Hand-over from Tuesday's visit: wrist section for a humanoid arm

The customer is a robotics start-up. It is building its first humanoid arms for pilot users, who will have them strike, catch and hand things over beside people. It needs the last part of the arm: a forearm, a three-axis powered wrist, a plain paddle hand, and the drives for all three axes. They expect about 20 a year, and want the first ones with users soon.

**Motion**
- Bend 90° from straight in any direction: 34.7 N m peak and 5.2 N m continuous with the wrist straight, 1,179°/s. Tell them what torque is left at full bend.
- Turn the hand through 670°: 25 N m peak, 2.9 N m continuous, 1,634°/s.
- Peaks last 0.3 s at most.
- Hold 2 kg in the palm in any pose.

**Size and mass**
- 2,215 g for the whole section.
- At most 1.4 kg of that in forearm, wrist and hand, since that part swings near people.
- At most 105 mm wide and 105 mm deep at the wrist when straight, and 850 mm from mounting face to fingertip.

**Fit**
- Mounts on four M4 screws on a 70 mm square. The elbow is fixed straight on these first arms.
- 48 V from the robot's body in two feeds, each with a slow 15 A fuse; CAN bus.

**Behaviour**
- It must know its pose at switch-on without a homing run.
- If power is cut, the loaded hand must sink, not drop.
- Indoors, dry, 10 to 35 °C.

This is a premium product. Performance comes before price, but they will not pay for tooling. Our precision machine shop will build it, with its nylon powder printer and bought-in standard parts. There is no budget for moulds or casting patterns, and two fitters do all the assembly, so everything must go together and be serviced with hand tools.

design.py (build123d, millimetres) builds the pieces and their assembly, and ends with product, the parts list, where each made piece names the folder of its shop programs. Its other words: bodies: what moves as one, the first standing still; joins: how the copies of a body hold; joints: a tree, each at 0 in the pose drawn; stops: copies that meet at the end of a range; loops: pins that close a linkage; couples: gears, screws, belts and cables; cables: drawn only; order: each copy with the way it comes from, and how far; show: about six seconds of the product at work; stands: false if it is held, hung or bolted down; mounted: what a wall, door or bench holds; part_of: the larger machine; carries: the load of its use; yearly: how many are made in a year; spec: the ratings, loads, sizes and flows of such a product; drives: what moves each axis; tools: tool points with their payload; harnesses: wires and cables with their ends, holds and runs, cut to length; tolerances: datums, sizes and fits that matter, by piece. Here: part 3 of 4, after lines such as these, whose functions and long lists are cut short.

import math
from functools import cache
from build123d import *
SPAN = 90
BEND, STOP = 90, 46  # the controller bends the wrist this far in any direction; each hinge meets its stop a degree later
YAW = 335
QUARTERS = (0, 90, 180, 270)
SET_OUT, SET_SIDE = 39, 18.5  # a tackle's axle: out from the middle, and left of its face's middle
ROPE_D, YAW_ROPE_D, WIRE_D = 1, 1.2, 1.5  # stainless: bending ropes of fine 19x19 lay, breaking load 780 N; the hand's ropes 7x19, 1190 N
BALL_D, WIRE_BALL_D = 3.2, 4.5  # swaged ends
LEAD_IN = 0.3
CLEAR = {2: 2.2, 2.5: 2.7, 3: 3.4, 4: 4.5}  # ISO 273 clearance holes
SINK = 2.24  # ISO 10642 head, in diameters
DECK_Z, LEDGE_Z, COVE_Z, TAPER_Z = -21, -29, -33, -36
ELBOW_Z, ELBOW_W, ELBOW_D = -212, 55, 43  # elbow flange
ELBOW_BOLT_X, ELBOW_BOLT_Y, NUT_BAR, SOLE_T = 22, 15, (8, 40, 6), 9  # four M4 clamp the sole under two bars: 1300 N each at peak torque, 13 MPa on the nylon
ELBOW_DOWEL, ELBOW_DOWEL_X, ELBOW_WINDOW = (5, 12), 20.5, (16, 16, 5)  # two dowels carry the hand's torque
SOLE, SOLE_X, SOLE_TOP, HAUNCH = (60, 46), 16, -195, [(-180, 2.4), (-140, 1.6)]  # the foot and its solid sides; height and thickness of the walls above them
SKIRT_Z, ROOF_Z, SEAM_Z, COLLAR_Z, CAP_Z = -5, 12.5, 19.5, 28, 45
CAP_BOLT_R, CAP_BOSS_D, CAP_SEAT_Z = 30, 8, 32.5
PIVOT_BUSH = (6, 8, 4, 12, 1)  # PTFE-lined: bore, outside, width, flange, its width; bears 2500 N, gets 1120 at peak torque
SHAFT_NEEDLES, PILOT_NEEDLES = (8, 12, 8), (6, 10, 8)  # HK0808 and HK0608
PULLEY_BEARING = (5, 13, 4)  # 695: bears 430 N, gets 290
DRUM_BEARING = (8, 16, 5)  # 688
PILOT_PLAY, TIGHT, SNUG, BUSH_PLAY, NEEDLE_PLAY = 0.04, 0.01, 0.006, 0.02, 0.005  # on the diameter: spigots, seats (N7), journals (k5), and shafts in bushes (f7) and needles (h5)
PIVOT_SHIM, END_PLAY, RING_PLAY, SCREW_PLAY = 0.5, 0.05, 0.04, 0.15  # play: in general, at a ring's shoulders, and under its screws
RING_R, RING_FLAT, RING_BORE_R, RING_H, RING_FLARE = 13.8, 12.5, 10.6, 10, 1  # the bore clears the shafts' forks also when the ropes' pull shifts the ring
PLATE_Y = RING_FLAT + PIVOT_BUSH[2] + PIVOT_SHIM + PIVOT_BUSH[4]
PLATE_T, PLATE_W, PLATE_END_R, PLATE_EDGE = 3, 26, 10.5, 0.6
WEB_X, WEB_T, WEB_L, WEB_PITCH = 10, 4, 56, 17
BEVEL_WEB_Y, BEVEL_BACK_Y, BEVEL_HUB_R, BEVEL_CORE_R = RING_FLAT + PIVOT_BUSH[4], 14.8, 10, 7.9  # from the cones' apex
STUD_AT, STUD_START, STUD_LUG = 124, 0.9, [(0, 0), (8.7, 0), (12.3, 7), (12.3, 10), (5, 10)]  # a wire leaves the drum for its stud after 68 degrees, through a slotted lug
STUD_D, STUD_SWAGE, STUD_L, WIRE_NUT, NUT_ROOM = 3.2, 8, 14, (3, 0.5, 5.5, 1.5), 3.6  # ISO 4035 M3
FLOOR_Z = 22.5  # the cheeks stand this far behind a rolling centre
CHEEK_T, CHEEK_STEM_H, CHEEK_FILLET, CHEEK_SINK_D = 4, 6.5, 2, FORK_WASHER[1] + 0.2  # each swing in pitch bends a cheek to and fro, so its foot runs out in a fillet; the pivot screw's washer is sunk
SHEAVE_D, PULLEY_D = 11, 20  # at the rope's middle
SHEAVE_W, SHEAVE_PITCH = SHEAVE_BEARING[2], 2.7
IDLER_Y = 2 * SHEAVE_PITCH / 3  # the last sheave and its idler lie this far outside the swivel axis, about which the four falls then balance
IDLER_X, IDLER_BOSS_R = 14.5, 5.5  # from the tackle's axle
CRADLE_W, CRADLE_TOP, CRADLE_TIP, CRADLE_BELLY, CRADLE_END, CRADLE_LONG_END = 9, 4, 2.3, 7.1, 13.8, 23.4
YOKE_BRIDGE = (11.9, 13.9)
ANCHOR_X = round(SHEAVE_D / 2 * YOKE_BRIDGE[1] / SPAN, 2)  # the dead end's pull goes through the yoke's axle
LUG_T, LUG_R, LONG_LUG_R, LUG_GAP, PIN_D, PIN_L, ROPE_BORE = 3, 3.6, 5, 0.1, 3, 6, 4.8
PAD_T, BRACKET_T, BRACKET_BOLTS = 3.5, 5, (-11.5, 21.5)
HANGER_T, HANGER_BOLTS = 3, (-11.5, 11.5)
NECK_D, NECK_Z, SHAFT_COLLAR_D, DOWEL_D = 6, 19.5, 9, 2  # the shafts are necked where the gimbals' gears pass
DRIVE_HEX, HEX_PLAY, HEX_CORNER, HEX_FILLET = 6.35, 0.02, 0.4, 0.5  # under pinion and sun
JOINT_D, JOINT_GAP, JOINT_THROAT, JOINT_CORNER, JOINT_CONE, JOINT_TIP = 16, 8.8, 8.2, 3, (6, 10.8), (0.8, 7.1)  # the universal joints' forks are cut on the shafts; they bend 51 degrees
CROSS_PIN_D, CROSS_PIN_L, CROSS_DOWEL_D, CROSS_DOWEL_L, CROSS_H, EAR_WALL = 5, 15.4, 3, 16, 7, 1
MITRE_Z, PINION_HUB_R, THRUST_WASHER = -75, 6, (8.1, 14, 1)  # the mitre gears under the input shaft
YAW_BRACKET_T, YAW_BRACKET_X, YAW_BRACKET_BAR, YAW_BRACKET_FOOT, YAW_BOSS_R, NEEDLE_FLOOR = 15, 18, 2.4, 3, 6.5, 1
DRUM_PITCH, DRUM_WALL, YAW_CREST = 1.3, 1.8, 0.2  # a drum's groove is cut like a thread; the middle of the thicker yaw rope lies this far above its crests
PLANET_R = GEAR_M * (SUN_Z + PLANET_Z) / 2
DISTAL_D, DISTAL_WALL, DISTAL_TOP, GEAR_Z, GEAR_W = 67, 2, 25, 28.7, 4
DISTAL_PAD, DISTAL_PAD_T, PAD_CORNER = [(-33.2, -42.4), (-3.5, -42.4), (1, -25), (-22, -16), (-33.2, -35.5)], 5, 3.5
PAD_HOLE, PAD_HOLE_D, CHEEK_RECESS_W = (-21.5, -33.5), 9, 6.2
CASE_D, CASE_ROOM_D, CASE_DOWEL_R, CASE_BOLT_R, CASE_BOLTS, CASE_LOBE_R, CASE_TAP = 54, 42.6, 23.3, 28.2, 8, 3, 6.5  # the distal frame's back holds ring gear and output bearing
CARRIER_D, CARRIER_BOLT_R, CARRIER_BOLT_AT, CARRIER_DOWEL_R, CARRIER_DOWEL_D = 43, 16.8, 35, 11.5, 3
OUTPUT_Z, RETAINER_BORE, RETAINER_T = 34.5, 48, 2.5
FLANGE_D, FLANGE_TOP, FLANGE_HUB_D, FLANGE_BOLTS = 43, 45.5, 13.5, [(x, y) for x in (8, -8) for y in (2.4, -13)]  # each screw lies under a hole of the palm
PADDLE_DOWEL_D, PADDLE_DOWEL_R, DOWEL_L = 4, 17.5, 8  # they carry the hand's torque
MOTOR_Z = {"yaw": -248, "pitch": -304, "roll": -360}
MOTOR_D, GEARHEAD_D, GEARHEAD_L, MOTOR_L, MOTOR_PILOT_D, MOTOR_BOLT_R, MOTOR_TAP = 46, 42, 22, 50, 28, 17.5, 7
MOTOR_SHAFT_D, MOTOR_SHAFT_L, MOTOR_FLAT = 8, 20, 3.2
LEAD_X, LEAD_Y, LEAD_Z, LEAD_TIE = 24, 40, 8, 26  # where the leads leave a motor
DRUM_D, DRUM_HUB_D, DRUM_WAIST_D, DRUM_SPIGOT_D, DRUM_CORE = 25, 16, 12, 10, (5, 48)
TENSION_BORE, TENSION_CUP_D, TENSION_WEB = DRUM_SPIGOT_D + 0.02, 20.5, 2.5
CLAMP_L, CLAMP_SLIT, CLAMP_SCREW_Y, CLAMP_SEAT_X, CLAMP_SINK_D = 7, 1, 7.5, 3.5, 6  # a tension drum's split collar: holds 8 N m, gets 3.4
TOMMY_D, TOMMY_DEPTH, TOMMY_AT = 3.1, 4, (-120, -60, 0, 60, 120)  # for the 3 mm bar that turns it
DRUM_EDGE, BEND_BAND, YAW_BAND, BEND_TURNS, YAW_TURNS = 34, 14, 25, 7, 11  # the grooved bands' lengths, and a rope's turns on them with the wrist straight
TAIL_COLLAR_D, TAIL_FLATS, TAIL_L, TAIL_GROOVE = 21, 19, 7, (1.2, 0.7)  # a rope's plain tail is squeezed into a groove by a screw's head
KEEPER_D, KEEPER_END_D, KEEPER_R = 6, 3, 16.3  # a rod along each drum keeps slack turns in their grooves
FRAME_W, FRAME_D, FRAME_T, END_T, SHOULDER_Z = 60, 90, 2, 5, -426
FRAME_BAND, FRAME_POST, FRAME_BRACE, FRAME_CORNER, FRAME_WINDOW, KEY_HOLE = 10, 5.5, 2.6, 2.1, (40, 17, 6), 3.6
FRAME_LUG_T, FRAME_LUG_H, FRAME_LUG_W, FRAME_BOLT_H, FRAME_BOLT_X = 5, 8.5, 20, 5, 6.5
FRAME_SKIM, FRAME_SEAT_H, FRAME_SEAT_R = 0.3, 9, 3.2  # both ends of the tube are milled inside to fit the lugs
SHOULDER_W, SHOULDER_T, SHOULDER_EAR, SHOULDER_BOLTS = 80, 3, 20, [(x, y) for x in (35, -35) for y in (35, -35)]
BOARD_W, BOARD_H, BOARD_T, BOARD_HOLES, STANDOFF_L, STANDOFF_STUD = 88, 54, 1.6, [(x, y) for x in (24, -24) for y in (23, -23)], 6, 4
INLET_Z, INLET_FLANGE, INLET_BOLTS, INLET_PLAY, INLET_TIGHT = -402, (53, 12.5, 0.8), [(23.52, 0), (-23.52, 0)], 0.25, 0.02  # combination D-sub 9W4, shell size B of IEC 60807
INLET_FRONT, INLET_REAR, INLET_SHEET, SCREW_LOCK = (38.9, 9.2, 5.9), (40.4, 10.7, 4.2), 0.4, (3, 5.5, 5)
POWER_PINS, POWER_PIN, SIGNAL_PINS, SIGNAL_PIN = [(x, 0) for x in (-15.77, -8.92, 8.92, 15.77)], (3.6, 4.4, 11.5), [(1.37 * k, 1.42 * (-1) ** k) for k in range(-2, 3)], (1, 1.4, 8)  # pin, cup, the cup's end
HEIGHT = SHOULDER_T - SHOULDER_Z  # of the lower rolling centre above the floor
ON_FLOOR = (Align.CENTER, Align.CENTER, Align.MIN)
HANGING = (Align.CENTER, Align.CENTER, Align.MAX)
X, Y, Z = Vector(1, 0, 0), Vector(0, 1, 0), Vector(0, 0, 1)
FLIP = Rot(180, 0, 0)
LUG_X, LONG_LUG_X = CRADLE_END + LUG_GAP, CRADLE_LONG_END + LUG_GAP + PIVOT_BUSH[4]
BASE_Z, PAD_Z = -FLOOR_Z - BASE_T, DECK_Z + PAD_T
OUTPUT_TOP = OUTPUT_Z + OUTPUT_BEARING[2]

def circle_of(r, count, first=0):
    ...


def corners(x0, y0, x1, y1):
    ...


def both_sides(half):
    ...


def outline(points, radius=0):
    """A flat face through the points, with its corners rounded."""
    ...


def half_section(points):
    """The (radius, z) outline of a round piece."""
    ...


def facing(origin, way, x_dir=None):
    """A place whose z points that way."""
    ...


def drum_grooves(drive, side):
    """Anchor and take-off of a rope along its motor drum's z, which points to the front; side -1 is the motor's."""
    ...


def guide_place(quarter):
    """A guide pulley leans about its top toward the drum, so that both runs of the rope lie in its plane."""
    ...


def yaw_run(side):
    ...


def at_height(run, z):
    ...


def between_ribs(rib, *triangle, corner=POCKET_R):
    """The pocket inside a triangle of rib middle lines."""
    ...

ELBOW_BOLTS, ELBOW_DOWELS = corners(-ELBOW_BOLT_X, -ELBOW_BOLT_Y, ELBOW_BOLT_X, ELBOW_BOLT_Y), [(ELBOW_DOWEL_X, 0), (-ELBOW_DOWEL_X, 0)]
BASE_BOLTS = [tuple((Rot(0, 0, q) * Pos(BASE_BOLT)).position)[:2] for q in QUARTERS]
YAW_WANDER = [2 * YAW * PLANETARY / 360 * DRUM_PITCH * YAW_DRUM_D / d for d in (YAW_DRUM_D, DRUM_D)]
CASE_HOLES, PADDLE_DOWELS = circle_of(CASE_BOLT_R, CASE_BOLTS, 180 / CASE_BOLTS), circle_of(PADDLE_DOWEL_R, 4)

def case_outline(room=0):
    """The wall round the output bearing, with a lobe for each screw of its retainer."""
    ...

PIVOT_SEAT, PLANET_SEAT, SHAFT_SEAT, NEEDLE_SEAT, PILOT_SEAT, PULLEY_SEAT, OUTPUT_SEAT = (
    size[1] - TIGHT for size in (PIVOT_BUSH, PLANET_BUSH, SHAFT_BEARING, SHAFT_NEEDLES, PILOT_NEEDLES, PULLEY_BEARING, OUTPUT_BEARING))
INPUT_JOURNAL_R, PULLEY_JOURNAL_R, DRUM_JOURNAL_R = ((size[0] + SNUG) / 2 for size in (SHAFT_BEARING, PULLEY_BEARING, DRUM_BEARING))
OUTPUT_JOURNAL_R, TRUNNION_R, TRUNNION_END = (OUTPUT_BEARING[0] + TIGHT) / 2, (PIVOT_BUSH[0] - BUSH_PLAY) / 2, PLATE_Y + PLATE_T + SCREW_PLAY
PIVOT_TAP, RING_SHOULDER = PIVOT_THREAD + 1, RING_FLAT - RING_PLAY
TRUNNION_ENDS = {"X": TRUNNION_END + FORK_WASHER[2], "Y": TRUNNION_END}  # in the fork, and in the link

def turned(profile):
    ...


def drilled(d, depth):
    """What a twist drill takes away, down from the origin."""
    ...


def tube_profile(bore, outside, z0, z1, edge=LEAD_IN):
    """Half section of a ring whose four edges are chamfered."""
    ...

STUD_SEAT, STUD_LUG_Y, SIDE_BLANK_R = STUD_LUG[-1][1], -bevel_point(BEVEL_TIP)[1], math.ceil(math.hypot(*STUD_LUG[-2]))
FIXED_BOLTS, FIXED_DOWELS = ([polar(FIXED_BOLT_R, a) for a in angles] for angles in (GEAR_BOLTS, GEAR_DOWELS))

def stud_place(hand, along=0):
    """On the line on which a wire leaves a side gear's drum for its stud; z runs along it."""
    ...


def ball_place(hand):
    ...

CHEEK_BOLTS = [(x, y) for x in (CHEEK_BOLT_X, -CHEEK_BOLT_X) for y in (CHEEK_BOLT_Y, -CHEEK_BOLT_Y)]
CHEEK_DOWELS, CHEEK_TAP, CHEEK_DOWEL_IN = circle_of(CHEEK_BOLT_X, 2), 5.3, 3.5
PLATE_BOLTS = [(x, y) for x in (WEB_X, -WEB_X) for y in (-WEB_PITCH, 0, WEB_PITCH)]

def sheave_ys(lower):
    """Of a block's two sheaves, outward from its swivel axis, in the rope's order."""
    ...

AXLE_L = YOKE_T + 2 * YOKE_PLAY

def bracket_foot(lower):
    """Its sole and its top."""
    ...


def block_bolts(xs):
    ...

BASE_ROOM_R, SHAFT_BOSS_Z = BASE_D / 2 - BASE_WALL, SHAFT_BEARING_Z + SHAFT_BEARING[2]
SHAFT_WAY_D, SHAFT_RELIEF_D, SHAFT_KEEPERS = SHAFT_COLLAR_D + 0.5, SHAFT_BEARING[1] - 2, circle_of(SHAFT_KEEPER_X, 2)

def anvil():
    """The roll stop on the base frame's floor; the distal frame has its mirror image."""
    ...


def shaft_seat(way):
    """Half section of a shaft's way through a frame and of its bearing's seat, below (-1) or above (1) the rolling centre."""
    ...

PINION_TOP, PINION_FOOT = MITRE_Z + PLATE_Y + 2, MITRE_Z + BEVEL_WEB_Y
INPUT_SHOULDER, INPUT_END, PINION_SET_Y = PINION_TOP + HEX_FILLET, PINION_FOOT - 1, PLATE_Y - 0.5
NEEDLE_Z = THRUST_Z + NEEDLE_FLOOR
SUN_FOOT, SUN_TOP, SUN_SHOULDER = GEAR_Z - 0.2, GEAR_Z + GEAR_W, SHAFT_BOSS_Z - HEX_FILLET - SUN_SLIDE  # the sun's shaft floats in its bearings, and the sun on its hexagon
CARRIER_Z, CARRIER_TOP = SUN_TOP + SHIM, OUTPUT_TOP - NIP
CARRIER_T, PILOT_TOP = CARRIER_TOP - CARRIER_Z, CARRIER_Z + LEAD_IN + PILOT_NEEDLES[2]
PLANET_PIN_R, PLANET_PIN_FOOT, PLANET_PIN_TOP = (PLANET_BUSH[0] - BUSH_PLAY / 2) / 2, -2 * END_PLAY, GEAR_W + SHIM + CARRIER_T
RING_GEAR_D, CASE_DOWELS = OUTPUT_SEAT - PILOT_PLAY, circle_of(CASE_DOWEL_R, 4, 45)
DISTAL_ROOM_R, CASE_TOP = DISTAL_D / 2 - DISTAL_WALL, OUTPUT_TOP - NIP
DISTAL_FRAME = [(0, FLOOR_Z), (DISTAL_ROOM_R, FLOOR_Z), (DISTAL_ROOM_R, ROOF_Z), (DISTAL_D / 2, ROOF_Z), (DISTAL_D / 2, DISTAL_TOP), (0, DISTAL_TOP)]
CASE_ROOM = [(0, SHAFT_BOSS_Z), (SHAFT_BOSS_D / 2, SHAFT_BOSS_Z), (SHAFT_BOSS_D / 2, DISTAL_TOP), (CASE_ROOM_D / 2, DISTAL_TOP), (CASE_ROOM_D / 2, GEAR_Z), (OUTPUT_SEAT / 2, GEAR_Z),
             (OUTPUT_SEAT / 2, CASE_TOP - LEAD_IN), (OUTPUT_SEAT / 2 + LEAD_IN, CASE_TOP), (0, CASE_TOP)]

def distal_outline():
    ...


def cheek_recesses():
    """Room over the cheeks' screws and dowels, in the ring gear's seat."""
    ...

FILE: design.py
@cache
def make_distal_frame():
    """A dish like the base frame, upside down, with the planetary gear on its back."""
    with BuildPart() as frame:
        with BuildSketch(Plane.XY.offset(ROOF_Z)):
            add(distal_outline())
            Circle(DISTAL_ROOM_R, mode=Mode.SUBTRACT)
            with PolarLocations(0, 4), Locations(PAD_HOLE):
                Circle(PAD_HOLE_D / 2, mode=Mode.SUBTRACT)
        extrude(amount=DISTAL_PAD_T)
        revolve(half_section(DISTAL_FRAME))
        extrude(Plane.XY.offset(DISTAL_TOP) * case_outline(), CASE_TOP - DISTAL_TOP)
        revolve(half_section(CASE_ROOM), mode=Mode.SUBTRACT)
        add(anvil(), rotation=(180, 0, 0))
        revolve(shaft_seat(1), mode=Mode.SUBTRACT)
        extrude(Plane.XY.offset(DISTAL_TOP) * cheek_recesses(), GEAR_W, mode=Mode.SUBTRACT)
        with Locations(*[(x, y, CASE_TOP) for x, y in CASE_HOLES]):
            Hole(1.25, CASE_TAP)  # M2.5
        for places, d in ((CASE_DOWELS + CHEEK_DOWELS, DOWEL_D), (circle_of(CAP_BOLT_R, 4, 45), 2.5), (block_bolts(HANGER_BOLTS) + CHEEK_BOLTS, CLEAR[2.5])):  # dowels, M2.5, clearance
            with Locations(*places):
                Hole(d / 2)
    return frame.part


BEARING_SPACER = corners(RETAINER_BORE / 2, SUN_TOP, RING_GEAR_D / 2 - END_PLAY, OUTPUT_Z)


@cache
def make_bearing_spacer():
    """Between the ring gear and the output bearing's outer ring."""
    return turned(BEARING_SPACER)


@cache
def make_retainer():
    """Its screws are tightened crosswise to 0.25 N m."""
    with BuildPart() as retainer:
        extrude(case_outline(), RETAINER_T)
        Hole(RETAINER_BORE / 2)
        with Locations(*CASE_HOLES):
            Hole(CLEAR[2.5] / 2)
    return retainer.part


CARRIER = [(FLANGE_HUB_D / 2, CARRIER_Z), (CARRIER_D / 2, CARRIER_Z), (CARRIER_D / 2, OUTPUT_Z), (OUTPUT_JOURNAL_R, OUTPUT_Z), (OUTPUT_JOURNAL_R, CARRIER_TOP - LEAD_IN),
           (OUTPUT_JOURNAL_R - LEAD_IN, CARRIER_TOP), (FLANGE_HUB_D / 2 + LEAD_IN, CARRIER_TOP), (FLANGE_HUB_D / 2, CARRIER_TOP - LEAD_IN)]
CARRIER_BOLTS, CARRIER_DOWELS = circle_of(CARRIER_BOLT_R, 2, CARRIER_BOLT_AT) + circle_of(CARRIER_BOLT_R, 2, -CARRIER_BOLT_AT), circle_of(CARRIER_DOWEL_R, 2, 45)
PLANET_PIN_SEAT = 2 * (PLANET_PIN_R - TIGHT)


@cache
def make_carrier():
    with BuildPart() as carrier:
        revolve(half_section(CARRIER))
        for places, d in ((circle_of(PLANET_R, 4), PLANET_PIN_SEAT), (CARRIER_BOLTS, 3)):  # the last are M3
            with Locations(*places):
                Hole(d / 2)
        with Locations(*[(x, y, CARRIER_TOP) for x, y in CARRIER_DOWELS]):
            Hole(CARRIER_DOWEL_D / 2, DOWEL_L / 2)
    return carrier.part


FLANGE_PILOT, FLANGE_RECESS = (FLANGE_HUB_D - BUSH_PLAY) / 2, PILOT_NEEDLES[0] / 2 + 1
HAND_FLANGE = [(0, PILOT_TOP + 0.7), (FLANGE_RECESS, PILOT_TOP + 0.7), (FLANGE_RECESS, PILOT_TOP), (PILOT_SEAT / 2, PILOT_TOP), (PILOT_SEAT / 2, CARRIER_Z + LEAD_IN), (PILOT_SEAT / 2 + LEAD_IN, CARRIER_Z),
               (FLANGE_PILOT - LEAD_IN, CARRIER_Z), (FLANGE_PILOT, CARRIER_Z + LEAD_IN), (FLANGE_PILOT, OUTPUT_TOP), (FLANGE_D / 2, OUTPUT_TOP), (FLANGE_D / 2, FLANGE_TOP - LEAD_IN),
               (FLANGE_D / 2 - LEAD_IN, FLANGE_TOP), (0, FLANGE_TOP)]


@cache
def make_hand_flange():
    """It clamps the output bearing's inner ring on the carrier; its hub centres it there, and holds the sun shaft's pilot."""
    with BuildPart() as flange:
        revolve(half_section(HAND_FLANGE))
        with Locations(*[(x, y, FLANGE_TOP) for x, y in CARRIER_BOLTS]):
            CounterSinkHole(CLEAR[3] / 2, SINK * 1.5, FLANGE_TOP - CARRIER_TOP, 90)
        for places, d in ((FLANGE_BOLTS, 3), (PADDLE_DOWELS, PADDLE_DOWEL_D)):  # the first are M3
            with Locations(*[(x, y, FLANGE_TOP) for x, y in places]):
                Hole(d / 2)
        with Locations(*[(x, y, CARRIER_TOP) for x, y in CARRIER_DOWELS]):
            Hole(CARRIER_DOWEL_D / 2 + 0.01, DOWEL_L / 2 + 0.3)
    return flange.part


# ---------------------------------------------------------------- Remote drives
FRAME_GAP, FRAME_TOP = FRAME_D - 2 * FRAME_T, ELBOW_Z - END_T
DRUM_R, DRUM_BACK, DRUM_SHOULDER_Z = DRUM_D / 2, 1 - FRAME_GAP / 2, FRAME_GAP / 2 - 1
DRUM_END, DRUM_SET_Z, DRUM_SOCKET_R, DRUM_SPIGOT_R = DRUM_SHOULDER_Z + DRUM_BEARING[2], (DRUM_BACK - DRUM_EDGE) / 2, MOTOR_SHAFT_D / 2 + 0.01, DRUM_SPIGOT_D / 2
TENSION_COLLAR_L = TAIL_L + CLAMP_SLIT + CLAMP_L


def band_r(yaw, side):
    """Of the band on which a drum's half carries its rope. The yaw tension drum holds only dead turns, and has no groove."""
    return DRUM_R - yaw * (YAW_ROPE_D / 2 if side > 0 else YAW_CREST)


def tension_span(yaw):
    """Where a tension drum begins, where its collar meets its band, and where it ends."""
    anchor = drum_grooves("yaw" if yaw else "roll", 1)[0]
    return (YAW_BAND - DRUM_EDGE, anchor, anchor + TENSION_COLLAR_L) if yaw else (anchor - TENSION_COLLAR_L, anchor, DRUM_EDGE)


def motor_drum_profile(yaw):
    (seat, anchor, last), band = tension_span(yaw), band_r(yaw, -1)
    hub, inner, spigot_end = (TAIL_COLLAR_D if yaw else DRUM_HUB_D) / 2, BEND_BAND - DRUM_EDGE, (last if yaw else anchor + TENSION_WEB) + 1
    middle = [(band, seat)] if yaw else [(band, inner), (TAIL_COLLAR_D / 2, inner), (TAIL_COLLAR_D / 2, inner + TAIL_L), (DRUM_WAIST_D / 2, inner + TAIL_L), (DRUM_WAIST_D / 2, seat)]
    return [(0, seat - 3), (DRUM_SOCKET_R - 0.4, seat - 3), (DRUM_SOCKET_R - 0.4, MOTOR_SHAFT_L + 0.5 - FRAME_D / 2), (DRUM_SOCKET_R, MOTOR_SHAFT_L + 0.5 - FRAME_D / 2), (DRUM_SOCKET_R, DRUM_BACK + LEAD_IN),
            (DRUM_SOCKET_R + LEAD_IN, DRUM_BACK), (hub, DRUM_BACK), (hub, -DRUM_EDGE), (band, -DRUM_EDGE), *middle, (DRUM_SPIGOT_R, seat), (DRUM_SPIGOT_R, spigot_end - 0.5), (DRUM_SPIGOT_R - 0.5, spigot_end),
            (DRUM_JOURNAL_R, spigot_end), (DRUM_JOURNAL_R, DRUM_END - LEAD_IN), (DRUM_JOURNAL_R - LEAD_IN, DRUM_END), (0, DRUM_END)]


def tension_drum_profile(yaw):
    """Hollow under its band."""
    way, band = 1 if yaw else -1, band_r(yaw, 1)
    (mouth, anchor, end), bore, cup = tension_span(yaw)[::way], TENSION_BORE / 2, TENSION_CUP_D / 2
    web = anchor - way * TENSION_WEB
    return [(cup, mouth), (band, mouth), (band, anchor), (TAIL_COLLAR_D / 2, anchor), (TAIL_COLLAR_D / 2, end), (bore + LEAD_IN, end), (bore, end - way * LEAD_IN), (bore, web + way * LEAD_IN),
            (bore + LEAD_IN, web), (cup, web)]


def split_collar(yaw):
    """The middle of a tension drum's split collar; z points to its free end."""
    way = 1 if yaw else -1
    return facing((0, 0, tension_span(yaw)[1] + way * (TENSION_COLLAR_L - CLAMP_L / 2)), Z * way)


def tommy_holes(yaw):
    return [split_collar(yaw) * Rot(0, 0, angle) * facing((TAIL_COLLAR_D / 2, 0, -CLAMP_SLIT - (CLAMP_L + TAIL_L) / 2), X) for angle in TOMMY_AT]


def tail_clamp(yaw, side):
    """On the flat beside a rope's grooves; x runs along the collar, away from them."""
    return Plane((-TAIL_FLATS / 2, 0, drum_grooves("yaw" if yaw else "roll", side)[0]), x_dir=Z * (side if yaw else -side), z_dir=-X).location


TAIL_SCREW_X, TAIL_GROOVE_X, CLAMP_SEAT = TAIL_L / 2 + 0.3, TAIL_L / 2 - 2.2, facing((CLAMP_SEAT_X, CLAMP_SCREW_Y, 0), X)


def rope_drum(yaw, side):
    """side -1: the half on the motor's shaft. side 1: the half that tensions the pair of ropes.
    While the motor holds its half, a bar turns the other through one side of the tube, and a key tightens its split collar through the opposite side."""
    collar = TENSION_COLLAR_L if side > 0 else TAIL_L + 1
    with BuildPart() as drum:
        revolve(half_section(tension_drum_profile(yaw) if side > 0 else motor_drum_profile(yaw)))
        with Locations(tail_clamp(yaw, side)):
            Box(collar, DRUM_D, DRUM_D, align=(Align.MIN, Align.CENTER, Align.MIN), mode=Mode.SUBTRACT)
            with Locations((TAIL_SCREW_X, 0)):
                Hole(1.5, TAIL_FLATS / 2)  # M3
            with Locations((TAIL_GROOVE_X, 0)):
                Box(TAIL_GROOVE[0], DRUM_D, 2 * TAIL_GROOVE[1], mode=Mode.SUBTRACT)
        if side < 0:
            with PolarLocations(0, 2, 0, 180), Locations(Plane.YZ.offset(DRUM_R)), Locations((0, DRUM_SET_Z)):
                Hole(2, DRUM_R)  # M4
            with Locations((0, 0, DRUM_END)):
                Hole(DRUM_CORE[0] / 2, DRUM_CORE[1])
        else:
            with Locations(split_collar(yaw)):
                Box(CLAMP_SLIT, DRUM_R, CLAMP_L, align=(Align.CENTER, Align.MIN, Align.CENTER), mode=Mode.SUBTRACT)
                with Locations((0, DRUM_R / 2, -CLAMP_L / 2)):
                    Box(DRUM_D, DRUM_R, CLAMP_SLIT, align=HANGING, mode=Mode.SUBTRACT)
                with Locations(CLAMP_SEAT):
                    Cylinder(CLAMP_SINK_D / 2, DRUM_R, align=ON_FLOOR, mode=Mode.SUBTRACT)
                    Hole(CLEAR[3] / 2, CLAMP_SEAT_X)
                    Hole(1.5, DRUM_D)  # M3
            with Locations(*tommy_holes(yaw)):
                add(drilled(TOMMY_D, TOMMY_DEPTH), mode=Mode.SUBTRACT)
    return drum.part


@cache
def make_motor_drum():
    return rope_drum(False, -1)


@cache
def make_tension_drum():
    return rope_drum(False, 1)


@cache
def make_left_motor_drum():
    """With a left-hand groove: the pitch ropes come down from the other two corners."""
    return rope_drum(False, -1)


@cache
def make_left_tension_drum():
    return rope_drum(False, 1)


@cache
def make_yaw_motor_drum():
    return rope_drum(True, -1)


@cache
def make_yaw_tension_drum():
    return rope_drum(True, 1)


ROPE_KEEPER = [(0, -FRAME_D / 2), (KEEPER_END_D / 2 - LEAD_IN, -FRAME_D / 2), (KEEPER_END_D / 2, LEAD_IN - FRAME_D / 2), (KEEPER_END_D / 2, -FRAME_GAP / 2), (KEEPER_D / 2 - LEAD_IN, -FRAME_GAP / 2),
               (KEEPER_D / 2, LEAD_IN - FRAME_GAP / 2), (KEEPER_D / 2, FRAME_D / 2), (0, FRAME_D / 2)]
KEEPER_SEATS = (KEEPER_END_D - 0.1, KEEPER_D - 0.1)


@cache
def make_rope_keeper():
    return turned(ROPE_KEEPER)


BACK, FRONT = facing((0, FRAME_D / 2, 0), -Y), facing((0, -FRAME_GAP / 2, 0), -Y)  # each wall lies between z = 0 and FRAME_T of its place
MOTOR_AXES = [(0, z) for z in MOTOR_Z.values()]
MOTOR_BOLTS = [(x, z + y) for z in MOTOR_Z.values() for x, y in circle_of(MOTOR_BOLT_R, 4, 45)]
KEEPERS = [(0, z - KEEPER_R) for z in MOTOR_Z.values()]
STANDOFFS = [(x, z + y) for z in MOTOR_Z.values() for x, y in BOARD_HOLES]
MOTOR_PITCH = MOTOR_Z["yaw"] - MOTOR_Z["pitch"]
BACK_HOLES = [(MOTOR_AXES, MOTOR_PILOT_D + PILOT_PLAY), (MOTOR_BOLTS, CLEAR[3]), (KEEPERS, KEEPER_SEATS[0]), ([(x, INLET_Z) for x, _ in INLET_BOLTS], 3)]  # the last are M3
FRONT_HOLES = [(MOTOR_AXES, DRUM_BEARING[1] + 0.1), (MOTOR_BOLTS, KEY_HOLE), (KEEPERS, KEEPER_SEATS[1]), (STANDOFFS, 2.5)]  # a key reaches the motors' screws; the last are M2.5


def frame_screws(z):
    """Two in each wall; z points outward."""
    return [facing(way * half + Z.cross(way) * FRAME_BOLT_X * side + Z * z, way) for way, half in ((X, FRAME_W / 2), (-X, FRAME_W / 2), (Y, FRAME_D / 2), (-Y, FRAME_D / 2)) for side in (1, -1)]


FRAME_SEAT = [size - 2 * (FRAME_T - FRAME_SKIM) for size in (FRAME_W, FRAME_D)]


def face_windows(count):
    """Under the motors, in the tube's back and front."""
    with BuildSketch(mode=Mode.PRIVATE) as sketch, Locations(*[(0, z - MOTOR_PITCH / 2 - 2.5) for z in MOTOR_Z.values()][:count]):
        RectangleRounded(*FRAME_WINDOW)
    return sketch.sketch


def d_shape(size, grow=0):
    """The section of a D-sub's shell."""
    half_w, half_h = size[0] / 2 + grow, size[1] / 2 + grow
    lean = half_h * math.tan(math.radians(10))
    return outline(both_sides([(half_w + lean, -half_h), (half_w - lean, half_h)]), 3 + grow)


INLET = facing((0, FRAME_D / 2, INLET_Z), Y)
TRUSS_Y, TRUSS_TOP, TRUSS_FOOT = FRAME_D / 2 - FRAME_POST + FRAME_BRACE / 2, FRAME_TOP - FRAME_BAND + FRAME_BRACE / 2, SHOULDER_Z + FRAME_BAND - FRAME_BRACE / 2
TRUSS = [(TRUSS_Y * (-1) ** k, z) for k, z in enumerate([TRUSS_TOP, TRUSS_TOP, *(MOTOR_Z["yaw"] - k * MOTOR_PITCH / 2 for k in range(6)), TRUSS_FOOT, TRUSS_FOOT])]


def side_windows():
    """A truss, open toward the front at each drum, for the bar and the key that set its ropes."""
    with BuildSketch(mode=Mode.PRIVATE) as sketch:
        add([between_ribs(FRAME_BRACE, *triangle, corner=FRAME_CORNER) for triangle in zip(TRUSS, TRUSS[1:], TRUSS[2:])])
    return sketch.sketch


@cache
def make_motor_tube():
    """The upper arm: a box tube with the motors on its back and the drums' outer bearings in its front."""
    with BuildPart() as tube:
        with BuildSketch(Plane.XY.offset(SHOULDER_Z)):
            Rectangle(FRAME_W, FRAME_D)
            Rectangle(FRAME_W - 2 * FRAME_T, FRAME_GAP, mode=Mode.SUBTRACT)
        extrude(amount=FRAME_TOP - SHOULDER_Z)
        extrude(Plane.YZ * side_windows(), FRAME_W, both=True, mode=Mode.SUBTRACT)
        extrude(INLET * d_shape(INLET_REAR, INLET_PLAY), -FRAME_T, mode=Mode.SUBTRACT)
        for wall, holes, windows in ((BACK, BACK_HOLES, 2), (FRONT, FRONT_HOLES, 3)):
            extrude(wall * face_windows(windows), FRAME_T, mode=Mode.SUBTRACT)
            for places, d in holes:
                with Locations(wall), Locations(*places):
                    Hole(d / 2, FRAME_T)
        with Locations(*frame_screws(SHOULDER_Z + FRAME_BOLT_H), *frame_screws(FRAME_TOP - FRAME_BOLT_H)):
            Hole(1.6, FRAME_T)
        with BuildSketch(Plane.XY.offset(SHOULDER_Z), Plane.XY.offset(FRAME_TOP - FRAME_SEAT_H)):
            RectangleRounded(*FRAME_SEAT, FRAME_SEAT_R)
        extrude(amount=FRAME_SEAT_H, mode=Mode.SUBTRACT)
    return tube.part


def frame_lugs():
    """They spigot an end plate into the tube, and take its screws."""
    x, y = (size - END_PLAY - FRAME_LUG_T for size in FRAME_SEAT)
    with BuildSketch(mode=Mode.PRIVATE) as sketch:
        with GridLocations(x, 0, 2, 1):
            Rectangle(FRAME_LUG_T, FRAME_LUG_W)
        with GridLocations(0, y, 1, 2):
            Rectangle(FRAME_LUG_W, FRAME_LUG_T)
    return sketch.sketch

def tapped_lugs(z, way):
    with BuildPart(mode=Mode.PRIVATE) as lugs:
        extrude(Plane.XY.offset(z) * frame_lugs(), way * FRAME_LUG_H)
        chamfer(lugs.edges().group_by(Axis.Z)[-1 if way > 0 else 0], 0.5)
        with Locations(*frame_screws(z + way * FRAME_BOLT_H)):
            Hole(1.5, FRAME_T + FRAME_LUG_T + 1)  # M3
    return lugs.part


def elbow_outline():
    """It carries the forearm's whole foot; the bending ropes pass beside its two arms."""
    with BuildSketch(mode=Mode.PRIVATE) as sketch:
        Rectangle(*SOLE)
        Rectangle(FRAME_LUG_W, FRAME_D)
        rope = at_height(yaw_run(1), ELBOW_Z)
        for side in (1, -1):  # for the yaw ropes
            add(outline(corners(side * FRAME_LUG_W / 2, round(rope.Y - YAW_WANDER[1] / 2) - 2, side * (round(rope.X) + 2.5), FRAME_D)), mode=Mode.SUBTRACT)
        fillet([v for v in sketch.vertices() if abs(v.X) < FRAME_W / 2 and abs(v.Y) < FRAME_D / 2], FRAME_CORNER)
    return sketch.sketch


def elbow_window():
    with BuildSketch(mode=Mode.PRIVATE) as sketch:
        RectangleRounded(*ELBOW_WINDOW)
    return sketch.sketch


@cache
def make_elbow_plate():
    with BuildPart() as plate:
        extrude(elbow_outline(), -END_T)
        extrude(elbow_window(), -END_T, mode=Mode.SUBTRACT)
        for places, d in ((ELBOW_BOLTS, CLEAR[4]), (ELBOW_DOWELS, ELBOW_DOWEL[0])):
            with Locations(*places):
                Hole(d / 2)
        add(tapped_lugs(-END_T, -1))
    return plate.part


@cache
def make_nut_bar():
    """Lies across the forearm's foot, and spreads the pull of two screws on the nylon."""
    with BuildPart() as bar:
        with BuildSketch():
            RectangleRounded(*NUT_BAR[:2], 1)
        extrude(amount=NUT_BAR[2])
        with GridLocations(0, 2 * ELBOW_BOLT_Y, 1, 2):
            Hole(2)  # M4
    return bar.part


def shoulder_outline():
    ear = [(FRAME_W / 2, FRAME_D / 2 - SHOULDER_EAR), (SHOULDER_W / 2, FRAME_D / 2 - SHOULDER_EAR), (SHOULDER_W / 2, FRAME_D / 2)]
    return outline(both_sides([*[(x, -y) for x, y in ear[::-1]], *ear]), 2 * FRAME_CORNER)


def cable_way():
    x, y = (size / 2 - FRAME_T - FRAME_LUG_T - 0.5 for size in (FRAME_W, FRAME_D))
    return outline(corners(-x, -y, x, y), 2 * FRAME_CORNER)


@cache
def make_shoulder_flange():
    with BuildPart() as flange:
        with BuildSketch():
            add(shoulder_outline())
            add(cable_way(), mode=Mode.SUBTRACT)
        extrude(amount=-SHOULDER_T)
        with Locations(*SHOULDER_BOLTS):
            Hole(CLEAR[4] / 2)
        add(tapped_lugs(0, 1))
    return flange.part


@cache
def make_driver_board():
    with BuildPart() as board:
        Box(BOARD_W, BOARD_H, BOARD_T, align=ON_FLOOR)
        with Locations(*BOARD_HOLES):
            Hole(CLEAR[2.5] / 2)
    return board.part


# ---------------------------------------------------------------- Bought parts
CAP_HEAD, BUTTON_HEAD, KEY = {2: 3.8, 2.5: 4.5, 3: 5.5, 4: 7}, {2.5: (4.7, 1.4), 3: (5.7, 1.65)}, {2: 1.5, 2.5: 2, 3: 2.5, 4: 3}


@cache
def make_screw(standard, d, length):
    r = d / 2
    if standard == "ISO4762":
        head = [(0, d), (0.46 * CAP_HEAD[d], d), (CAP_HEAD[d] / 2, 0.9 * d), (CAP_HEAD[d] / 2, 0), (r, 0)]
    elif standard == "ISO7380":
        wide, high = BUTTON_HEAD[d]
        head = [(0, high), (0.25 * wide, high), (0.45 * wide, 0.4 * high), (wide / 2, 0.15 * high), (wide / 2, 0), (r, 0)]
    elif standard == "ISO10642":
        head = [(0, 0), (SINK * r, 0), (r, r - SINK * r)]
    else:
        head = [(0, 0), (r, 0)]
    with BuildPart() as screw:
        revolve(half_section([*head, (r, 0.12 * d - length), (0.76 * r, -length), (0, -length)]))
        with BuildSketch(Plane.XY.offset(head[0][1])):
            RegularPolygon((KEY[d] if standard == "ISO4762" else 0.6 * d) / 2, 6, major_radius=False)
        extrude(amount=-0.4 * d, mode=Mode.SUBTRACT)
    return screw.part


@cache
def make_ring(bore, outside, z0, z1):
    """Shims, bushes and threaded inserts."""
    return turned(corners(bore / 2, z0, outside / 2, z1))


@cache
def make_dowel(d, length):
    r = d / 2
    return turned([(0, 0), (0.8 * r, 0), (r, 0.2 * r), (r, length - 0.2 * r), (0.8 * r, length), (0, length)])


@cache
def make_flanged_bush(bore, outside, width, flange, wall):
    """Its flange seats at z = 0."""
    with BuildPart() as bush:
        with Locations((0, 0, wall - width)):
            Cylinder(outside / 2, width, align=ON_FLOOR)
        chamfer(bush.edges().filter_by(GeomType.CIRCLE).sort_by(Axis.Z)[0], 0.6, 0.6 * math.tan(math.radians(20)), reference=bush.faces().filter_by(GeomType.CYLINDER)[0])
        Cylinder(flange / 2, wall, align=ON_FLOOR)
        Cylinder(bore / 2, 3 * width, mode=Mode.SUBTRACT)
        fillet(bush.edges().filter_by(GeomType.CIRCLE).group_by(Axis.Z)[-1].sort_by(SortBy.RADIUS)[0], 0.9 * wall)
        with Locations((0, -flange / 2, 0)):
            Box(0.1 + 0.008 * outside, flange, 3 * width, mode=Mode.SUBTRACT)  # the strip's joint
    return bush.part


CUP_WALL, NEEDLE_D = 0.5, 1.5


@cache
def make_needle_cup(bore, outside, width):
    with BuildPart() as cup:
        Cylinder(outside / 2, width)
        fillet(cup.edges().filter_by(GeomType.CIRCLE), 0.8 * CUP_WALL)
        Cylinder(outside / 2 - CUP_WALL, width - 2 * CUP_WALL, mode=Mode.SUBTRACT)
        Cylinder(bore / 2 + 0.2 * NEEDLE_D, width, mode=Mode.SUBTRACT)
    return Pos(0, 0, width / 2) * cup.part


@cache
def make_needles(bore, outside, width):
    middle, room = (bore + NEEDLE_D) / 2, width - 2 * CUP_WALL
    with BuildPart() as needles:
        Cylinder(middle + 0.25 * NEEDLE_D, room - 0.2)  # the cage
        Cylinder(middle - 0.2 * NEEDLE_D, room, mode=Mode.SUBTRACT)
        with PolarLocations(middle, 2 * bore):
            Cylinder(NEEDLE_D / 2 - 0.01, room - 0.4 * NEEDLE_D - 0.6)
    return Pos(0, 0, width / 2) * needles.part


@cache
def make_inner_ring(bore, outside, width):
    return turned(tube_profile(bore, bore + 0.32 * (outside - bore), 0, width, 0.15))


@cache
def make_outer_ring(bore, outside, width):
    """With what lies between the rings."""
    race, shield, r = (outside - 0.32 * (outside - bore)) / 2, (bore + 0.32 * (outside - bore)) / 2 + 0.04, outside / 2
    return turned([(race, 0), (r - 0.15, 0), (r, 0.15), (r, width - 0.15), (r - 0.15, width), (race, width), (race, width - 0.3), (shield, width - 0.3), (shield, 0.3), (race, 0.3)])


@cache
def make_ball(d):
    with BuildPart() as ball:
        Sphere(d / 2)
    return ball.part


@cache
def make_wire_stud():
    thread_r = WIRE_NUT[0] / 2
    return turned([(0, 0), (STUD_D / 2 - 0.5, 0), (STUD_D / 2, 1), (STUD_D / 2, STUD_SWAGE), (thread_r, STUD_SWAGE), (thread_r, STUD_L - LEAD_IN), (thread_r - LEAD_IN, STUD_L), (0, STUD_L)])


@cache
def make_nut(d, pitch, flats, height):
    with BuildPart() as nut:
        with BuildSketch():
            RegularPolygon(flats / 2, 6, major_radius=False)
        extrude(amount=height)
        Hole(d / 2)
    return nut.part


@cache
def make_standoff(d, length, stud):
    with BuildPart() as standoff:
        with BuildSketch():
            RegularPolygon(2.5, 6, major_radius=False)
        extrude(amount=length)
        Cylinder(d / 2, stud, align=HANGING)
        with Locations((0, 0, length)):
            Hole(d / 2, length - 1)
    return standoff.part


@cache
def make_gear_motor():
    """Flat brushless motor with Hall sensors and a multi-turn absolute encoder, on a one-stage planetary gearhead."""
    shaft = MOTOR_SHAFT_D / 2 + 0.03
    with BuildPart() as motor:
        revolve(half_section([(0, -GEARHEAD_L / 2), (shaft, -GEARHEAD_L / 2), (shaft, 2), (MOTOR_PILOT_D / 2 - 0.5, 2), (MOTOR_PILOT_D / 2, 1.5), (MOTOR_PILOT_D / 2, 0), (GEARHEAD_D / 2, 0),
                              (GEARHEAD_D / 2, -GEARHEAD_L), (MOTOR_D / 2, -GEARHEAD_L), (MOTOR_D / 2, 1.5 - MOTOR_L), (MOTOR_D / 2 - 1.5, -MOTOR_L), (0, -MOTOR_L)]))
        with Locations((LEAD_X - 1, 0, -LEAD_Y)):
            Box(8, 2 * LEAD_Z + 8, 8, align=HANGING)  # the leads' outlet
        with Locations(*circle_of(MOTOR_BOLT_R, 4, 45)):
            Hole(1.5, MOTOR_TAP)  # M3
    return motor.part


@cache
def make_gear_motor_shaft():
    with BuildPart() as shaft:
        revolve(half_section(corners(0, 0.05 - GEARHEAD_L / 2, MOTOR_SHAFT_D / 2, MOTOR_SHAFT_L)))
        extrude(Plane.XZ * outline(corners(MOTOR_FLAT, 4, MOTOR_SHAFT_D, MOTOR_SHAFT_L)), MOTOR_SHAFT_D, both=True, mode=Mode.SUBTRACT)
    return shaft.part


def make_inlet_shell():
    with BuildPart() as shell:
        with BuildSketch():
            RectangleRounded(*INLET_FLANGE[:2], 1)
        extrude(amount=INLET_FLANGE[2])
        for size, reach in ((INLET_FRONT, INLET_FLANGE[2] + INLET_FRONT[2]), (INLET_REAR, -INLET_REAR[2])):
            extrude(d_shape(size), reach)
            extrude(d_shape(size, -INLET_SHEET), reach, mode=Mode.SUBTRACT)
        with Locations(*INLET_BOLTS):
            Hole(1.55)
    return shell.part


def make_inlet_insert():
    with BuildPart() as insert:
        extrude(d_shape(INLET_REAR, INLET_TIGHT / 2 - INLET_SHEET), -INLET_REAR[2])
        for places, (d, *_) in ((POWER_PINS, POWER_PIN), (SIGNAL_PINS, SIGNAL_PIN)):
            with Locations(*places):
                Hole((d - INLET_TIGHT) / 2)
    return insert.part


def make_inlet_pins():
    tip, back = INLET_FRONT[2], -INLET_REAR[2]
    with BuildPart() as pins:
        for places, (d, cup, end) in ((POWER_PINS, POWER_PIN), (SIGNAL_PINS, SIGNAL_PIN)):
            pin = turned([(0, back - 1), (0.4 * cup, back - 1), (0.4 * cup, -end), (cup / 2, -end), (cup / 2, back), (d / 2, back), (d / 2, tip - 0.2 * d), (0.3 * d, tip), (0, tip)])
            with Locations(*places):
                add(pin)
    return pins.part


# ---------------------------------------------------------------- Where each copy goes, and in which order
PLACES, BODIES, JOINS, JOINTS, COUPLES, ROPES = {}, {"forearm": []}, [], [], [], []
WORLD = Pos(0, 0, HEIGHT)
LOWER, UPPER, MIRRORED = Location(), Pos(0, 0, SPAN), Pos(0, 0, SPAN) * FLIP
BUSHED = FLIP * Rot(0, 0, 90)  # a flanged bush's joint lies out of the load


def spot(place, *point):
    return [round(v, 3) for v in (WORLD * place * Pos(*point or (0, 0, 0))).position]


def aim(place, way=Z):
    return [round(v, 4) + 0 for v in (place * Pos(way)).position - place.position]


def copy(piece, place, body):
    PLACES.setdefault(piece, []).append(WORLD * place)
    BODIES.setdefault(body, []).append(f"{piece}-{len(PLACES[piece])}")
    return BODIES[body][-1]


def put(steps, piece, places, body, way=None, travel=25):
    """One step of the order: the copies come along their own z unless a way is given."""
    places = places if isinstance(places, list) else [places]
    names = [copy(piece, place, body) for place in places]
    steps.append({"put": names, "from": list(way) if way else aim(places[0]), "travel": travel} if steps else {"put": names})
    return names if len(names) > 1 else names[0]


def put_group(steps, name, group, way, travel=40):
    steps += [{"group": name, "steps": group}, {"put": ["@" + name], "from": list(way), "travel": travel}]


def pressed(names, into):
    JOINS.extend([name, into, "press"] for name in (names if isinstance(names, list) else [names]))


def bearing(steps, kind, place, seat, outer_body, inner_body, way=None, join="press", parts=("outer ring", "inner ring")):
    """Fixes a bearing in its seat, and gives its inner ring."""
    rings = [copy(f"{kind} {part}", place, body) for part, body in zip(parts, (outer_body, inner_body))]
    steps.append({"put": rings, "from": list(way) if way else aim(place, -Z), "travel": 15})
    JOINS.append([rings[0], seat, join])
    return rings[1]


def needle_bearing(steps, kind, place, seat, body):
    bearing(steps, kind, place, seat, body, body, aim(place), parts=("cup", "needles"))


def from_aside(steps, *path):
    steps[-1] = {"put": steps[-1]["put"], "path": [list(move) for move in path]}


def hinge(name, on, place, axis, limit=None, moves=None):
    JOINTS.append({"name": name, "type": "hinge", "on": on, "moves": moves or name, "at": spot(place), "axis": list(axis)} | ({"range": [-limit, limit]} if limit else {}))


def roped(follows, drive, ratio):
    COUPLES.append({"follows": follows, "drive": drive, "ratio": round(ratio, 5), "cable": True})


# Each bend is shared by two hinges, one at each rolling centre. The controller keeps the link within a cone of 45 degrees (roll and pitch together: 33 each).
# The frames' anvils and the cheeks' brows stop it at 46 degrees on the axes, at both gimbals. Between them the cheeks' wings, the skirt or a pair of guide yokes take it by 49 degrees, before the shaft line binds.
ROLL, PITCH, UPPER_PITCH, UPPER_ROLL = "roll lower half", "pitch lower half", "pitch upper half", "roll upper half"
hinge(ROLL, "forearm", LOWER, X, STOP, "lower ring")
hinge(PITCH, "lower ring", LOWER, Y, STOP, "link")
hinge(UPPER_PITCH, "link", UPPER, Y, STOP, "upper ring")
hinge(UPPER_ROLL, "upper ring", UPPER, X, STOP, "distal")
hinge("yaw", "distal", UPPER * Pos(0, 0, OUTPUT_Z), Z, YAW, "hand")
hinge("sun", "distal", UPPER * Pos(0, 0, DISTAL_TOP), Z)
hinge("upper cross", "sun", UPPER, X)
hinge("centre shaft", "upper cross", UPPER, Y)
hinge("input shaft", "forearm", Pos(0, 0, -FLOOR_Z), Z)
hinge("lower cross", "centre shaft", LOWER, Y)


def fork_bushes(steps, piece, gimbal, axis, shaft, body):
    pressed([put(steps, piece, gimbal * facing(way * JOINT_GAP / 2, way), body) for way in (axis, -axis)], shaft)


def joint_cross(steps, gimbal, end, shaft, body):
    block = put(steps, "Joint cross", gimbal, end + " cross")
    pressed(put(steps, "Cross pin", gimbal * facing((0, 0, 0), X), end + " cross"), block)
    fork_bushes(steps, "Joint bush", gimbal, X, shaft, body)
    return block


def gimbal_unit(gimbal, end, frame):
    """A ring with its two cheeks and two side gears; the cheek at +x carries the fixed gear."""
    steps, ring = [], end + " ring"
    put(steps, "Gimbal ring", Pos(gimbal.position), ring)
    for side in (1, -1):
        at, group = gimbal * facing((side * PLATE_Y, 0, 0), X * side), []
        put(steps, "Pivot spacer", at * Pos(0, 0, RING_SHOULDER - PLATE_Y), ring)
        cheek = put(group, "Gear cheek" if side > 0 else "Cheek", at, frame)
        pressed(put(group, "Pivot bush", at * BUSHED, frame), cheek)
        if side > 0:
            fixed = put(group, "Fixed gear", gimbal * facing((0, 0, 0), -X), frame)
            pressed(put(group, "Gear dowel", [at * Pos(x, y, -PLATE_T) for x, y in FIXED_DOWELS], frame), cheek)
            put(group, "Gear screw", [at * Pos(x, y, CHEEK_T) for x, y in FIXED_BOLTS], frame)
        put_group(steps, cheek, group, aim(at))
        put(steps, "Fork washer", at * Pos(0, 0, PLATE_T), frame)
        put(steps, "Pivot screw", at * Pos(0, 0, TRUNNION_ENDS["X"] - PLATE_Y), ring)
    for side, name in ((-1, "front"), (1, "back")):
        at, body, group = Pos(gimbal.position) * facing((0, 0, 0), Y * side), f"{end} {name} gear", []
        hand = -round(aim(at * FLIP, Y)[2] * aim(gimbal)[2])  # the wires' ends lie away from the link
        SIDE_GEARS[body] = at * FLIP, hand
        gear = put(group, "Side gear" if hand > 0 else "Left side gear", at * FLIP, body)
        pressed(put(group, "Pivot bush", at * Pos(0, 0, BEVEL_WEB_Y) * BUSHED, body), gear)
        put(group, "Wire ball", at * FLIP * ball_place(hand), body, Y * side)
        put(group, "Wire stud", at * FLIP * stud_place(hand, STUD_START), body)
        for along in (0, WIRE_NUT[3]):  # the second nut locks the first
            put(group, "Wire nut", at * FLIP * stud_place(hand, STUD_SEAT + along), body)
        put_group(steps, body, group, Y * side)
        put(steps, "Pivot shim", at * Pos(0, 0, RING_FLAT + PIVOT_BUSH[2]), "link")
        hinge(body, ring, at * Pos(0, 0, BEVEL_WEB_Y), Y)
        if end == "lower":
            COUPLES.append({"follows": body, "drive": ROLL, "ratio": side, "between": [gear, fixed], "planet": True})
        else:
            roped(body, f"lower {name} gear", -1)
    if end == "upper":
        COUPLES.append({"follows": UPPER_ROLL, "drive": body, "ratio": -1, "between": [fixed, gear], "planet": True})
    return steps


def guide_pulley(steps, place, name):
    bush, group = put(steps, "Pulley bush", place, "forearm"), []
    JOINS.append([bush, "Forearm-1", "glue"])
    pressed(bearing(group, "Pulley bearing", place * Pos(0, 0, -PULLEY_BEARING[2] / 2), put(group, "Guide pulley", place, name), name, "forearm"), bush)
    put_group(steps, name, group, aim(place))
    put(steps, "Pivot screw", place * Pos(0, 0, PULLEY_BEARING[2] / 2), "forearm")
    hinge(name, "forearm", place, aim(place))


def pulley_block(steps, place, name, lower, swivel, swing):
    """Bracket, cradle, sheaves and guide yoke, pressed together on the bench. swivel, swing: the axes of cradle and yoke."""
    frame, sign = "forearm" if lower else "distal", 1 if lower else -1
    body, out, inner, group = name + " cradle", -Y * sign, [], []
    block = put(inner, "Lower cradle" if lower else "Upper cradle", place, body)
    for axle, x, z, offsets, width, way in [("Idler axle", IDLER_X, -SHEAVE_D / 2, (IDLER_Y,), CRADLE_W, -Z)][:lower] + [("Sheave axle", 0, 0, sheave_ys(lower), AXLE_L, Z)]:
        line = place * facing((x, 0, z), out)
        for k, along in enumerate(offsets, 1):
            wheel, at, pack = f"{name} sheave {k}" if len(offsets) > 1 else name + " idler", line * Pos(0, 0, along), []
            ring = bearing(pack, "Sheave bearing", at * Pos(0, 0, -SHEAVE_W / 2), put(pack, "Sheave", at, wheel), wheel, body)
            pressed(put(pack, "Sheave sleeve", at, body), ring)
            put_group(inner, wheel, pack, aim(place, way), 20)
            hinge(wheel, body, at, aim(at))
        if len(offsets) > 1:
            pack = []
            put(pack, "Guide yoke", place * Rot(0, 0, 90 - 90 * sign), name + " yoke")
            if lower:
                put(pack, "Rope ball", place * ANCHOR, name + " yoke", -Z)
            put_group(inner, name + " yoke", pack, aim(place), 25)
        pressed(put(inner, axle, line * Pos(0, 0, width / 2), body), block)
    bracket = put(group, "Swivel bracket" if lower else "Swivel hanger", place, frame)
    lugs = [place * facing((side * LUG_X, 0, 0), X * side) for side in (-1, 1)[:2 - lower]]
    pressed([put(group, "Swivel bush", lug, frame) for lug in lugs], bracket)
    if lower:
        pressed(put(group, "Pivot bush", place * facing((LONG_LUG_X, 0, 0), X) * BUSHED, frame), bracket)
        from_aside(group, Vector(aim(place, X)) * -8, Z * 25)
    put_group(group, body, inner, aim(place))
    pressed([put(group, "Swivel dowel", lug * Pos(0, 0, LUG_T - PIN_L), body) for lug in lugs], block)
    if lower:
        pressed(put(group, "Swivel pin", place * facing((0, 0, 0), X), body), block)
    put_group(steps, name, group, aim(place, out))
    put(steps, "Bracket screw" if lower else "Hanger screw", [place * Pos(x, 0, bracket_foot(lower)[0] - (PAD_T if lower else DISTAL_PAD_T)) * FLIP for x in (BRACKET_BOLTS if lower else HANGER_BOLTS)], frame)
    hinge(body, frame, place, swivel, STOP)
    hinge(name + " yoke", body, place, swing, STOP)


SIDES, SIDE_GEARS = dict(zip(QUARTERS, ("front", "right", "back", "left"))), {}
BLOCKS = {q: Rot(0, 0, q) * Pos(-SET_SIDE, -SET_OUT) for q in QUARTERS}
DRUMS = {drive: facing((0, 0, z), -Y) for drive, z in MOTOR_Z.items()}
ANCHOR, MITRE, WHEEL = Pos(ANCHOR_X, 0, YOKE_BRIDGE[0] - BALL_D / 2), facing((0, 0, MITRE_Z), -Y), "yaw wheel"

# The upper arm: each motor goes in through its pilot hole with both halves of its drum and their bearing
ORDER = []
put(ORDER, "Shoulder flange", Pos(0, 0, SHOULDER_Z), "forearm")
tube = put(ORDER, "Motor tube", LOWER, "forearm")
for at in frame_screws(SHOULDER_Z + FRAME_BOLT_H):
    put(ORDER, "Frame screw", at, "forearm")
ORDER.append({"put": [copy("Inlet " + part, INLET, "forearm") for part in ("shell", "insert", "pins")], "from": list(Y), "travel": 25})
pressed(["Inlet shell-1", "Inlet pins-1"], "Inlet insert-1")
put(ORDER, "Screw lock", [INLET * Pos(x, y, INLET_FLANGE[2]) for x, y in INLET_BOLTS], "forearm")
for (drive, at), kind in zip(DRUMS.items(), ("Yaw ", "Left ", "")):
    face, body, group, built = BACK * Pos(0, MOTOR_Z[drive]), drive + " drum", [], []
    group.append({"put": [copy("Gear motor", face, "forearm"), copy("Gear motor shaft", face, body)]})
    hub = put(built, (kind + "motor drum").capitalize(), at, body)
    put(built, (kind + "tension drum").capitalize(), at, body, travel=70)
    put(built, "Clamp screw", at * split_collar(drive == "yaw") * CLAMP_SEAT, body)
    put(built, "Tail screw", [at * tail_clamp(drive == "yaw", side) * Pos(TAIL_SCREW_X, 0) for side in (1, -1)], body)
    # The bearing is pressed on flush with the journal's end while the drum's hub stands on the anvil.
    # Once the motor's screws are tight, wicking retaining compound bonds its outer ring where the drum holds it, so that it cannot strain the gearhead.
    pressed(bearing(built, "Drum bearing", at * Pos(0, 0, DRUM_SHOULDER_Z), tube, "forearm", body, -Y, "glue"), hub)
    put_group(group, hub, built, -Y)
    put(group, "Set screw", at * facing((MOTOR_FLAT + 5, 0, DRUM_SET_Z), X), body)
    put(group, "Lock screw", at * facing((0, MOTOR_SHAFT_D / 2 + 4, DRUM_SET_Z), Y), body)
    put_group(ORDER, body, group, Y, 100)
    for x, y in circle_of(MOTOR_BOLT_R, 4, 45):
        put(ORDER, "Motor screw", face * Pos(x, y, FRAME_T), "forearm")
        from_aside(ORDER, Y * -65, X * math.copysign(40, x))
    pressed(put(ORDER, "Rope keeper", at * Pos(0, -KEEPER_R), "forearm", travel=100), tube)
    hinge(body, "forearm", at, Y)

# The forearm
group = []
put(group, "Forearm", LOWER, "forearm")
pressed(put(group, "Insert M4", [Pos(x, y, DECK_Z) for x, y in BASE_BOLTS], "forearm"), "Forearm-1")  # turned in by hand, they hold by the thread that they cut
put(group, "Nut bar", [Pos(x, 0, ELBOW_Z + SOLE_T) for x in (ELBOW_BOLT_X, -ELBOW_BOLT_X)], "forearm", Y, 50)
built = []
plate = put(built, "Elbow plate", Pos(0, 0, ELBOW_Z), "forearm")
pressed(put(built, "Elbow dowel", [Pos(x, y, FRAME_TOP) for x, y in ELBOW_DOWELS], "forearm"), plate)
put_group(group, "elbow plate", built, -Z)
put(group, "Elbow screw", [Pos(x, y, FRAME_TOP) * FLIP for x, y in ELBOW_BOLTS], "forearm")
for q in QUARTERS:
    guide_pulley(group, guide_place(q), SIDES[q] + " guide pulley")
put_group(ORDER, "forearm", group, Z)
for at in frame_screws(FRAME_TOP - FRAME_BOLT_H):
    put(ORDER, "Frame screw", at, "forearm")
put(ORDER, "Standoff", [FRONT * Pos(x, z, FRAME_T) for x, z in STANDOFFS], "forearm")
put(ORDER, "Driver board", [FRONT * Pos(0, z, FRAME_T + STANDOFF_L) for z in MOTOR_Z.values()], "forearm")
put(ORDER, "Board screw", [FRONT * Pos(x, z, FRAME_T + STANDOFF_L + BOARD_T) for x, z in STANDOFFS], "forearm")

# The wrist: the shaft line stands in the base frame, and the gimbals and link go over it
wrist, group, top = [], [], []
base = put(wrist, "Base frame", LOWER, "forearm")
pressed(bearing(wrist, "Shaft bearing", Pos(0, 0, -SHAFT_BOSS_Z), base, "forearm", "input shaft"), put(group, "Input shaft", LOWER, "input shaft"))
put(wrist, "Pivot screw", [Pos(x, y, -SHAFT_BOSS_Z) * FLIP for x, y in SHAFT_KEEPERS], "forearm")
blocks = [joint_cross(group, LOWER, "lower", "Input shaft-1", "input shaft"), joint_cross(top, MIRRORED, "upper", put(top, "Sun shaft", UPPER, "sun"), "sun")]
centre = put(group, "Centre shaft", Pos(0, 0, SPAN / 2) * Rot(0, 0, 90), "centre shaft")
put_group(group, "sun shaft", top, Z)
for block, at, end in zip(blocks, (LOWER, UPPER), ("lower", "upper")):
    pressed(put(group, "Cross dowel", at * facing((0, -CROSS_DOWEL_L / 2, 0), Y), end + " cross"), block)
    fork_bushes(group, "Swivel bush", at, Y, centre, "centre shaft")
put_group(wrist, "shaft line", group, Z, 60)
link = []
for side in (1, -1):
    at, group = facing((0, side * PLATE_Y, SPAN / 2), Y * side, -X * side), link if side > 0 else []
    plate = put(group, "Link plate", at, "link")
    pressed(put(group, "Pivot bush", [at * Pos(0, y) * BUSHED for y in (-SPAN / 2, SPAN / 2)], "link"), plate)
    if side > 0:
        put(link, "Link web", [facing((x, 0, SPAN / 2), X) for x in (WEB_X, -WEB_X)], "link", -Y)
        for end, gimbal, frame in (("lower", LOWER, "forearm"), ("upper", MIRRORED, "distal")):
            put_group(link, end + " gimbal", gimbal_unit(gimbal, end, frame), -Y, 60)
    else:
        put_group(link, plate, group, -Y)
    put(link, "Link screw", [at * Pos(x, y, PLATE_T) for x, y in PLATE_BOLTS], "link")
    for end, y in (("lower", -SPAN / 2), ("upper", SPAN / 2)):
        put(link, "Pivot screw", at * Pos(0, y, PLATE_T + SCREW_PLAY), end + " ring")
put_group(wrist, "link", link, Z, 170)
roped(UPPER_PITCH, PITCH, 1)  # the same crossed wires do this, by holding both side gears of a gimbal together
group, pinion = [], Pos(0, 0, MITRE_Z) * FLIP
needle_bearing(group, "Shaft needle bearing", Pos(0, 0, NEEDLE_Z), put(group, "Yaw bracket", LOWER, "forearm"), "forearm")
put(group, "Thrust washer", Pos(0, 0, PINION_TOP), "input shaft", Y)
put(group, "Yaw pinion", pinion, "input shaft", Y)
put_group(wrist, "yaw bracket", group, -Z, 50)
put(wrist, "Pinion screw", pinion * facing((0, (HEX_PLAY - DRIVE_HEX) / 2 - 3, -PINION_SET_Y), -Y), "input shaft")
pressed(put(wrist, "Dowel", [Pos(x, y, CHEEK_DOWEL_IN - FLOOR_Z) * FLIP for x, y in CHEEK_DOWELS], "forearm"), base)

put(wrist, "Lower cheek screw", [Pos(x, y, BASE_Z - YAW_BRACKET_FOOT) * FLIP for x, y in CHEEK_BOLTS], "forearm")
group = []
distal = put(group, "Distal frame", UPPER, "distal")
bearing(group, "Shaft bearing", UPPER * Pos(0, 0, SHAFT_BOSS_Z) * FLIP, distal, "distal", "sun")
put_group(wrist, "distal frame", group, Z)
pressed(put(wrist, "Gear dowel", [UPPER * Pos(x, y, FLOOR_Z - CHEEK_DOWEL_IN) for x, y in CHEEK_DOWELS], "distal"), distal)
put(wrist, "Cheek screw", [UPPER * Pos(x, y, DISTAL_TOP) for x, y in CHEEK_BOLTS], "distal")

# The planetary gear
put(wrist, "Sun gear", UPPER * Pos(0, 0, SUN_FOOT), "sun")
put(wrist, "Sun shim", UPPER * Pos(0, 0, SUN_FOOT + GEAR_W), "sun")
put(wrist, "Ring gear", UPPER * Pos(0, 0, GEAR_Z), "distal")
pressed(put(wrist, "Dowel", [UPPER * Pos(x, y, SUN_TOP - DOWEL_L - 0.2) for x, y in CASE_DOWELS], "distal"), distal)
group = []
carrier = put(group, "Carrier", UPPER, "hand")
pressed(put(group, "Carrier dowel", [UPPER * Pos(x, y, CARRIER_TOP - DOWEL_L / 2) for x, y in CARRIER_DOWELS], "hand"), carrier)
